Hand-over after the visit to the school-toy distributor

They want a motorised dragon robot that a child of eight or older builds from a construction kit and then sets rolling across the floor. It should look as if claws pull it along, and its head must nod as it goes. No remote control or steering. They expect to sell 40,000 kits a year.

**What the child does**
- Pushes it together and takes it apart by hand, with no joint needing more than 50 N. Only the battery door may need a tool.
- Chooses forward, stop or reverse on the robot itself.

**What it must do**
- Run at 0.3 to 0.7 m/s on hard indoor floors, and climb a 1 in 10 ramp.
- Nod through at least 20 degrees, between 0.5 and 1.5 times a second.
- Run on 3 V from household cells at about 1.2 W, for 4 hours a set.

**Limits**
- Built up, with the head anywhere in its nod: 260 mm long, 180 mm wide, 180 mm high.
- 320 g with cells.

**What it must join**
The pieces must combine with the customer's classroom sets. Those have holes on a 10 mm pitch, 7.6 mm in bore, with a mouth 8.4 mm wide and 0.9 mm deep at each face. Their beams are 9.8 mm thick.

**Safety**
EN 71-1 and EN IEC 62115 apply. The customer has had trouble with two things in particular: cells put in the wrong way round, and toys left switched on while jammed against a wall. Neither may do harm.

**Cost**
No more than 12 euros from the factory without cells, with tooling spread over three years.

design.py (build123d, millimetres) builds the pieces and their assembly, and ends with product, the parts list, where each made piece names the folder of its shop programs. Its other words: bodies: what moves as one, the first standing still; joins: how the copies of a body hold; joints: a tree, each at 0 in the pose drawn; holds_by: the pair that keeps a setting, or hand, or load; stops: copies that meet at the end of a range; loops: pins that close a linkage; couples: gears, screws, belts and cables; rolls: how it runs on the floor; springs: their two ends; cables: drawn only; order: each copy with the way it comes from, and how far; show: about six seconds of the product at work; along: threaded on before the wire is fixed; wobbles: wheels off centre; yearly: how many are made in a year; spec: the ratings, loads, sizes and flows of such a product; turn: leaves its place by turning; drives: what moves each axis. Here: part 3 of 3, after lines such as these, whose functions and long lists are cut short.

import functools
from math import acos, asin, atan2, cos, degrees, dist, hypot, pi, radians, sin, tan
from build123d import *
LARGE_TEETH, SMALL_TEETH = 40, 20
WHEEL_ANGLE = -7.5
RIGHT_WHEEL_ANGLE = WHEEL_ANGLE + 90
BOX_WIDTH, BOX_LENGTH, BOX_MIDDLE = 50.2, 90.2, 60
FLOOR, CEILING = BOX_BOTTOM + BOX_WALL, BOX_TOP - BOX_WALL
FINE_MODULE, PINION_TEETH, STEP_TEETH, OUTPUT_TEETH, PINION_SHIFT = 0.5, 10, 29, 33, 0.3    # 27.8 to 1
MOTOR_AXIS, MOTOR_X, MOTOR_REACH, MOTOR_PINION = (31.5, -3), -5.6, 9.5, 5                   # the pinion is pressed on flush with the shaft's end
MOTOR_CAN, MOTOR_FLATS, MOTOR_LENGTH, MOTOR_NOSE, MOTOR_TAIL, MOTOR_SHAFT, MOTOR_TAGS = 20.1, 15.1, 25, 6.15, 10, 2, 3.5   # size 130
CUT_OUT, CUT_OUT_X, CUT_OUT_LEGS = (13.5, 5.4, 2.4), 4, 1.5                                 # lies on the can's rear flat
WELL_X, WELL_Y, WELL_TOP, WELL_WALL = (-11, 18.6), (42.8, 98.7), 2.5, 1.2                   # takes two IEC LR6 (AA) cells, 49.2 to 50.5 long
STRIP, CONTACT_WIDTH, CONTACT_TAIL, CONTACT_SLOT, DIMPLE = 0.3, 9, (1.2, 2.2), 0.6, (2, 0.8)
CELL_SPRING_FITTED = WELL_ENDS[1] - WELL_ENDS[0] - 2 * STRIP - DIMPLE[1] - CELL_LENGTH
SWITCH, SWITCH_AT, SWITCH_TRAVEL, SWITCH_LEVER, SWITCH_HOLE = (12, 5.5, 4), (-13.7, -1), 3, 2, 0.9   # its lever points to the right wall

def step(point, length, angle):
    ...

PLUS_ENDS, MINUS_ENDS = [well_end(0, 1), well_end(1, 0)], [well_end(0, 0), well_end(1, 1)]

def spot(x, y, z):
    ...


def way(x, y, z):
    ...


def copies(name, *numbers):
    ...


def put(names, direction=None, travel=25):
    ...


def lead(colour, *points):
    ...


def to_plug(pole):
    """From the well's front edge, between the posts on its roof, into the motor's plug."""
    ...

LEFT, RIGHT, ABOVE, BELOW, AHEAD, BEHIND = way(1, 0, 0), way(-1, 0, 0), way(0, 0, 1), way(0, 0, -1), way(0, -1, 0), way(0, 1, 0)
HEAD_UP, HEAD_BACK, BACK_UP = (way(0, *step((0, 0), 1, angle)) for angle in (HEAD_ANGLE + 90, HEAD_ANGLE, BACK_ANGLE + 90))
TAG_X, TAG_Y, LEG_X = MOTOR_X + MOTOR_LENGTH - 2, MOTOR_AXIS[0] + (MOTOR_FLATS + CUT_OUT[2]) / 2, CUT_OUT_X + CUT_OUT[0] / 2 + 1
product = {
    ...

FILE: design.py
    "couples": [
        {"follows": "crank", "drive": "wheels", "ratio": -SMALL_TEETH / LARGE_TEETH, "between": ["Large gear-3", "Small gear-2"]},
        {"follows": "output", "drive": "wheels", "ratio": -LARGE_TEETH / SMALL_TEETH, "between": ["Small gear-1", "Large gear-2"]},
        {"follows": "second gear", "drive": "output", "ratio": -OUTPUT_TEETH / PINION_TEETH, "between": ["Second gear-1", "Output gear-1"]},
        {"follows": "first gear", "drive": "second gear", "ratio": -STEP_TEETH / PINION_TEETH, "between": ["First gear-1", "Second gear-1"]},
        {"follows": "rotor", "drive": "first gear", "ratio": -STEP_TEETH / PINION_TEETH, "between": ["Pinion-1", "First gear-1"]}],
    # 3.3 mN m x 55.5, at 65% in the box and 90% outside, at stall; 30% of that for good; 7500 rpm / 55.5
    "drives": [{"joint": "wheels", "by": ["Motor-1", "Motor shaft-1"], "rated": 0.032, "peak": 0.107, "speed": 810, "brake": False}],
    "rolls": {"along": [0, -1, 0], "wheels": [["wheels", *copies("Left claw", 1, 2, 3), *copies("Right claw", 1, 2, 3)], ["tail", "Small gear-3"]], "driven_by": "wheels", "wobbles": True},
    "springs": [{"copy": f"Cell spring-{n}", "from": ["frame", spot(*end.offset(STRIP).origin)], "to": ["frame", spot(*end.offset(STRIP + CELL_SPRING_FITTED).origin)]}
                for n, end in enumerate(MINUS_ENDS, 1)],
    # One rail: 3 V from two AA cells in series, 0.4 A running and 0.7 to 1 A at stall. The cells' contacts are soldered in the board.
    # Cell plus - 0.5 A resettable fuse, against a short - switch; cell minus - switch (forward, off, reverse; off breaks both poles and is the stop).
    # Switch, with 100 nF across its output - keyed plug - yellow lead - cut-out - motor - blue lead - plug.
    # A stall may not trip the fuse: the cut-out on the motor's can opens at 70 C, whatever the cells still give.
    "cables": [
        lead("yellow", ((LEG_X, TAG_Y, MOTOR_AXIS[1] + CUT_OUT_LEGS), (1, 0, 0)), ((TAG_X - 2, TAG_Y, WELL_TOP), (0.3, 0, 1)), *to_plug(0)),
        lead("yellow", ((LEG_X, TAG_Y, MOTOR_AXIS[1] - CUT_OUT_LEGS), (1, 0, 0)), ((TAG_X, TAG_Y, MOTOR_AXIS[1] - MOTOR_TAGS + 0.2), (1, 0, -1))),
        lead("blue", ((TAG_X, TAG_Y, MOTOR_AXIS[1] + MOTOR_TAGS + 0.2), (0, 0, 1)), *to_plug(1))],
    "order": [
        put("Base-1"), put("Insert-1", ABOVE), put(copies("Gear pin", 1, 2), RIGHT),
        {"group": "motor", "steps": [put(["Motor-1", "Motor shaft-1"]), put("Pinion-1", RIGHT), put("Cut-out-1", BEHIND)]}, put("@motor", ABOVE, 30),
        put("First gear-1", RIGHT), put("Second gear-1", RIGHT), put("Output gear-1", RIGHT), put("Gear plate-1", RIGHT),
        {"group": "bridge", "steps": [put("Bridge contact-1"), put("Cell spring-1", BEHIND)]}, put("@bridge", ABOVE),
        {"group": "switch board", "steps": [put("Board-1"), put(["Switch-1", "Switch lever-1"], ABOVE), put("Motor socket-1", ABOVE),
                                            put(copies("Single contact", 1, 2), BELOW), put("Cell spring-2", AHEAD)]},
        put("@switch board", ABOVE), put("Motor plug-1", AHEAD, 6), put("Slider-1", ABOVE),
        put("Top housing-1", ABOVE, 35), put(copies("Screw", 1, 2, 3, 4), BELOW),
        put("Cell-1", BELOW), put("Cell-2", BELOW),
        {"put": ["Door-1"], "turn": {"at": spot(WELL_X[1] + 1.5, BOX_MIDDLE, FLOOR), "axis": BEHIND, "angle": -15}, "path": [way(-3, 0, -0.8), way(0, 0, -20)]},
        put("Door screw-1", BELOW),
        put(copies("Short pin", 1, 2), LEFT), put([*copies("Short pin", 3, 4), "Motor axle-1"], RIGHT), put("Rail-1", LEFT), put("Rail-2", RIGHT),
        put("Short pin-5", AHEAD), put("Crank support-1", AHEAD),
        put("Axle plug-1", RIGHT), put(copies("Washer", 1, 2), LEFT, 15), put("Large gear-3", LEFT, 15), put("Small gear-2", LEFT, 15), put("Wheel axle-1", LEFT, 100),
        put("Large gear-1", LEFT), put("Large gear-2", RIGHT), put("Small gear-1", RIGHT), put("Axle lock-1", LEFT), put(copies("Axle lock", 2, 3), RIGHT),
        *[{"group": f"{name} wheel", "steps": [put(hub), *[put(f"{name}-{k + 1}", way(0, *step((0, 0), 1, angle - 120 * k)), 12) for k in range(3)]]}
          for name, hub, angle in (("Left claw", "Hub-1", WHEEL_ANGLE + 90), ("Right claw", "Hub-2", RIGHT_WHEEL_ANGLE - 90))],
        put("@Left claw wheel", LEFT), put("@Right claw wheel", RIGHT), put(copies("Shaft plug", 1, 2), LEFT), put(copies("Shaft plug", 3, 4), RIGHT),
        {"group": "tail", "steps": [put("Tail arm-1"), put("Motor axle-2", RIGHT), put("Small gear-3", LEFT), put("Axle lock-4", LEFT)]},
        put(copies("Anchor pin", 9, 10), BEHIND), put("Rod-3", BEHIND), put([*copies("Anchor pin", 11, 12), "Socket pin-3"], BEHIND), put("@tail", BEHIND), put("Tail-1", BEHIND),
        put([*copies("Socket pin", 1, 2), *copies("Anchor pin", 5, 6)], ABOVE), put("Rod-1", ABOVE), put("Back frame-1", ABOVE),
        put(copies("Anchor pin", 13, 14), RIGHT), put("Short rod-1", RIGHT),

        {"group": "lever", "steps": [put("Long beam-2"), put(copies("Connector pin", 10, 11), LEFT), put("Rod-4", LEFT)]}, put("@lever", LEFT), put("Joint pin-1", RIGHT),
        put("Long beam-1", LEFT), put(["Shaft plug-5", "Joint pin-2"], LEFT), put("Short beam-1", LEFT), put("Joint pin-3", LEFT),
        put(["Connector pin-9", "Short pin-10"], LEFT), put("Dual rod-3", LEFT), put(copies("Short pin", 11, 12), LEFT), put("Rod-2", LEFT),
        put(copies("Anchor pin", 7, 8), BACK_UP), put("Shell-2", BACK_UP),
        {"group": "head", "steps": [
            put("Neck frame-1"), put(["Short pin-6", "Connector pin-4"], LEFT), put(["Short pin-7", "Connector pin-5"], RIGHT), put("Long beam-3", LEFT),
            put("Connector pin-1", RIGHT), put("Short beam-2", RIGHT), put("Long beam-4", RIGHT),
            put(["Short pin-8", *copies("Connector pin", 2, 6)], LEFT), put(["Short pin-9", *copies("Connector pin", 3, 7)], RIGHT),
            put(["Dual rod-1", "Short beam-3"], LEFT), put(["Dual rod-2", "Short beam-4"], RIGHT),
            put(copies("Anchor pin", 1, 2, 3, 4), HEAD_UP), put("Shell-1", HEAD_UP), put("Connector pin-8", HEAD_BACK), put("Short beam-5", HEAD_BACK)]},
        put("@head", HEAD_UP, 50), put(copies("Joint pin", 4, 5), LEFT)],
    "show": [{"move": {"switch": SWITCH_TRAVEL}, "seconds": 0.4}, {"move": {"wheels": 720}, "seconds": 3, "steady": True},
             {"move": {"switch": -SWITCH_TRAVEL}, "seconds": 0.4}, {"move": {"wheels": 0}, "seconds": 2.4, "steady": True}, {"move": {"switch": 0}, "seconds": 0.3}],
    "spec": {"grams": 275, "volts": 3, "watts": 1.2, "run_hours": 4},
}
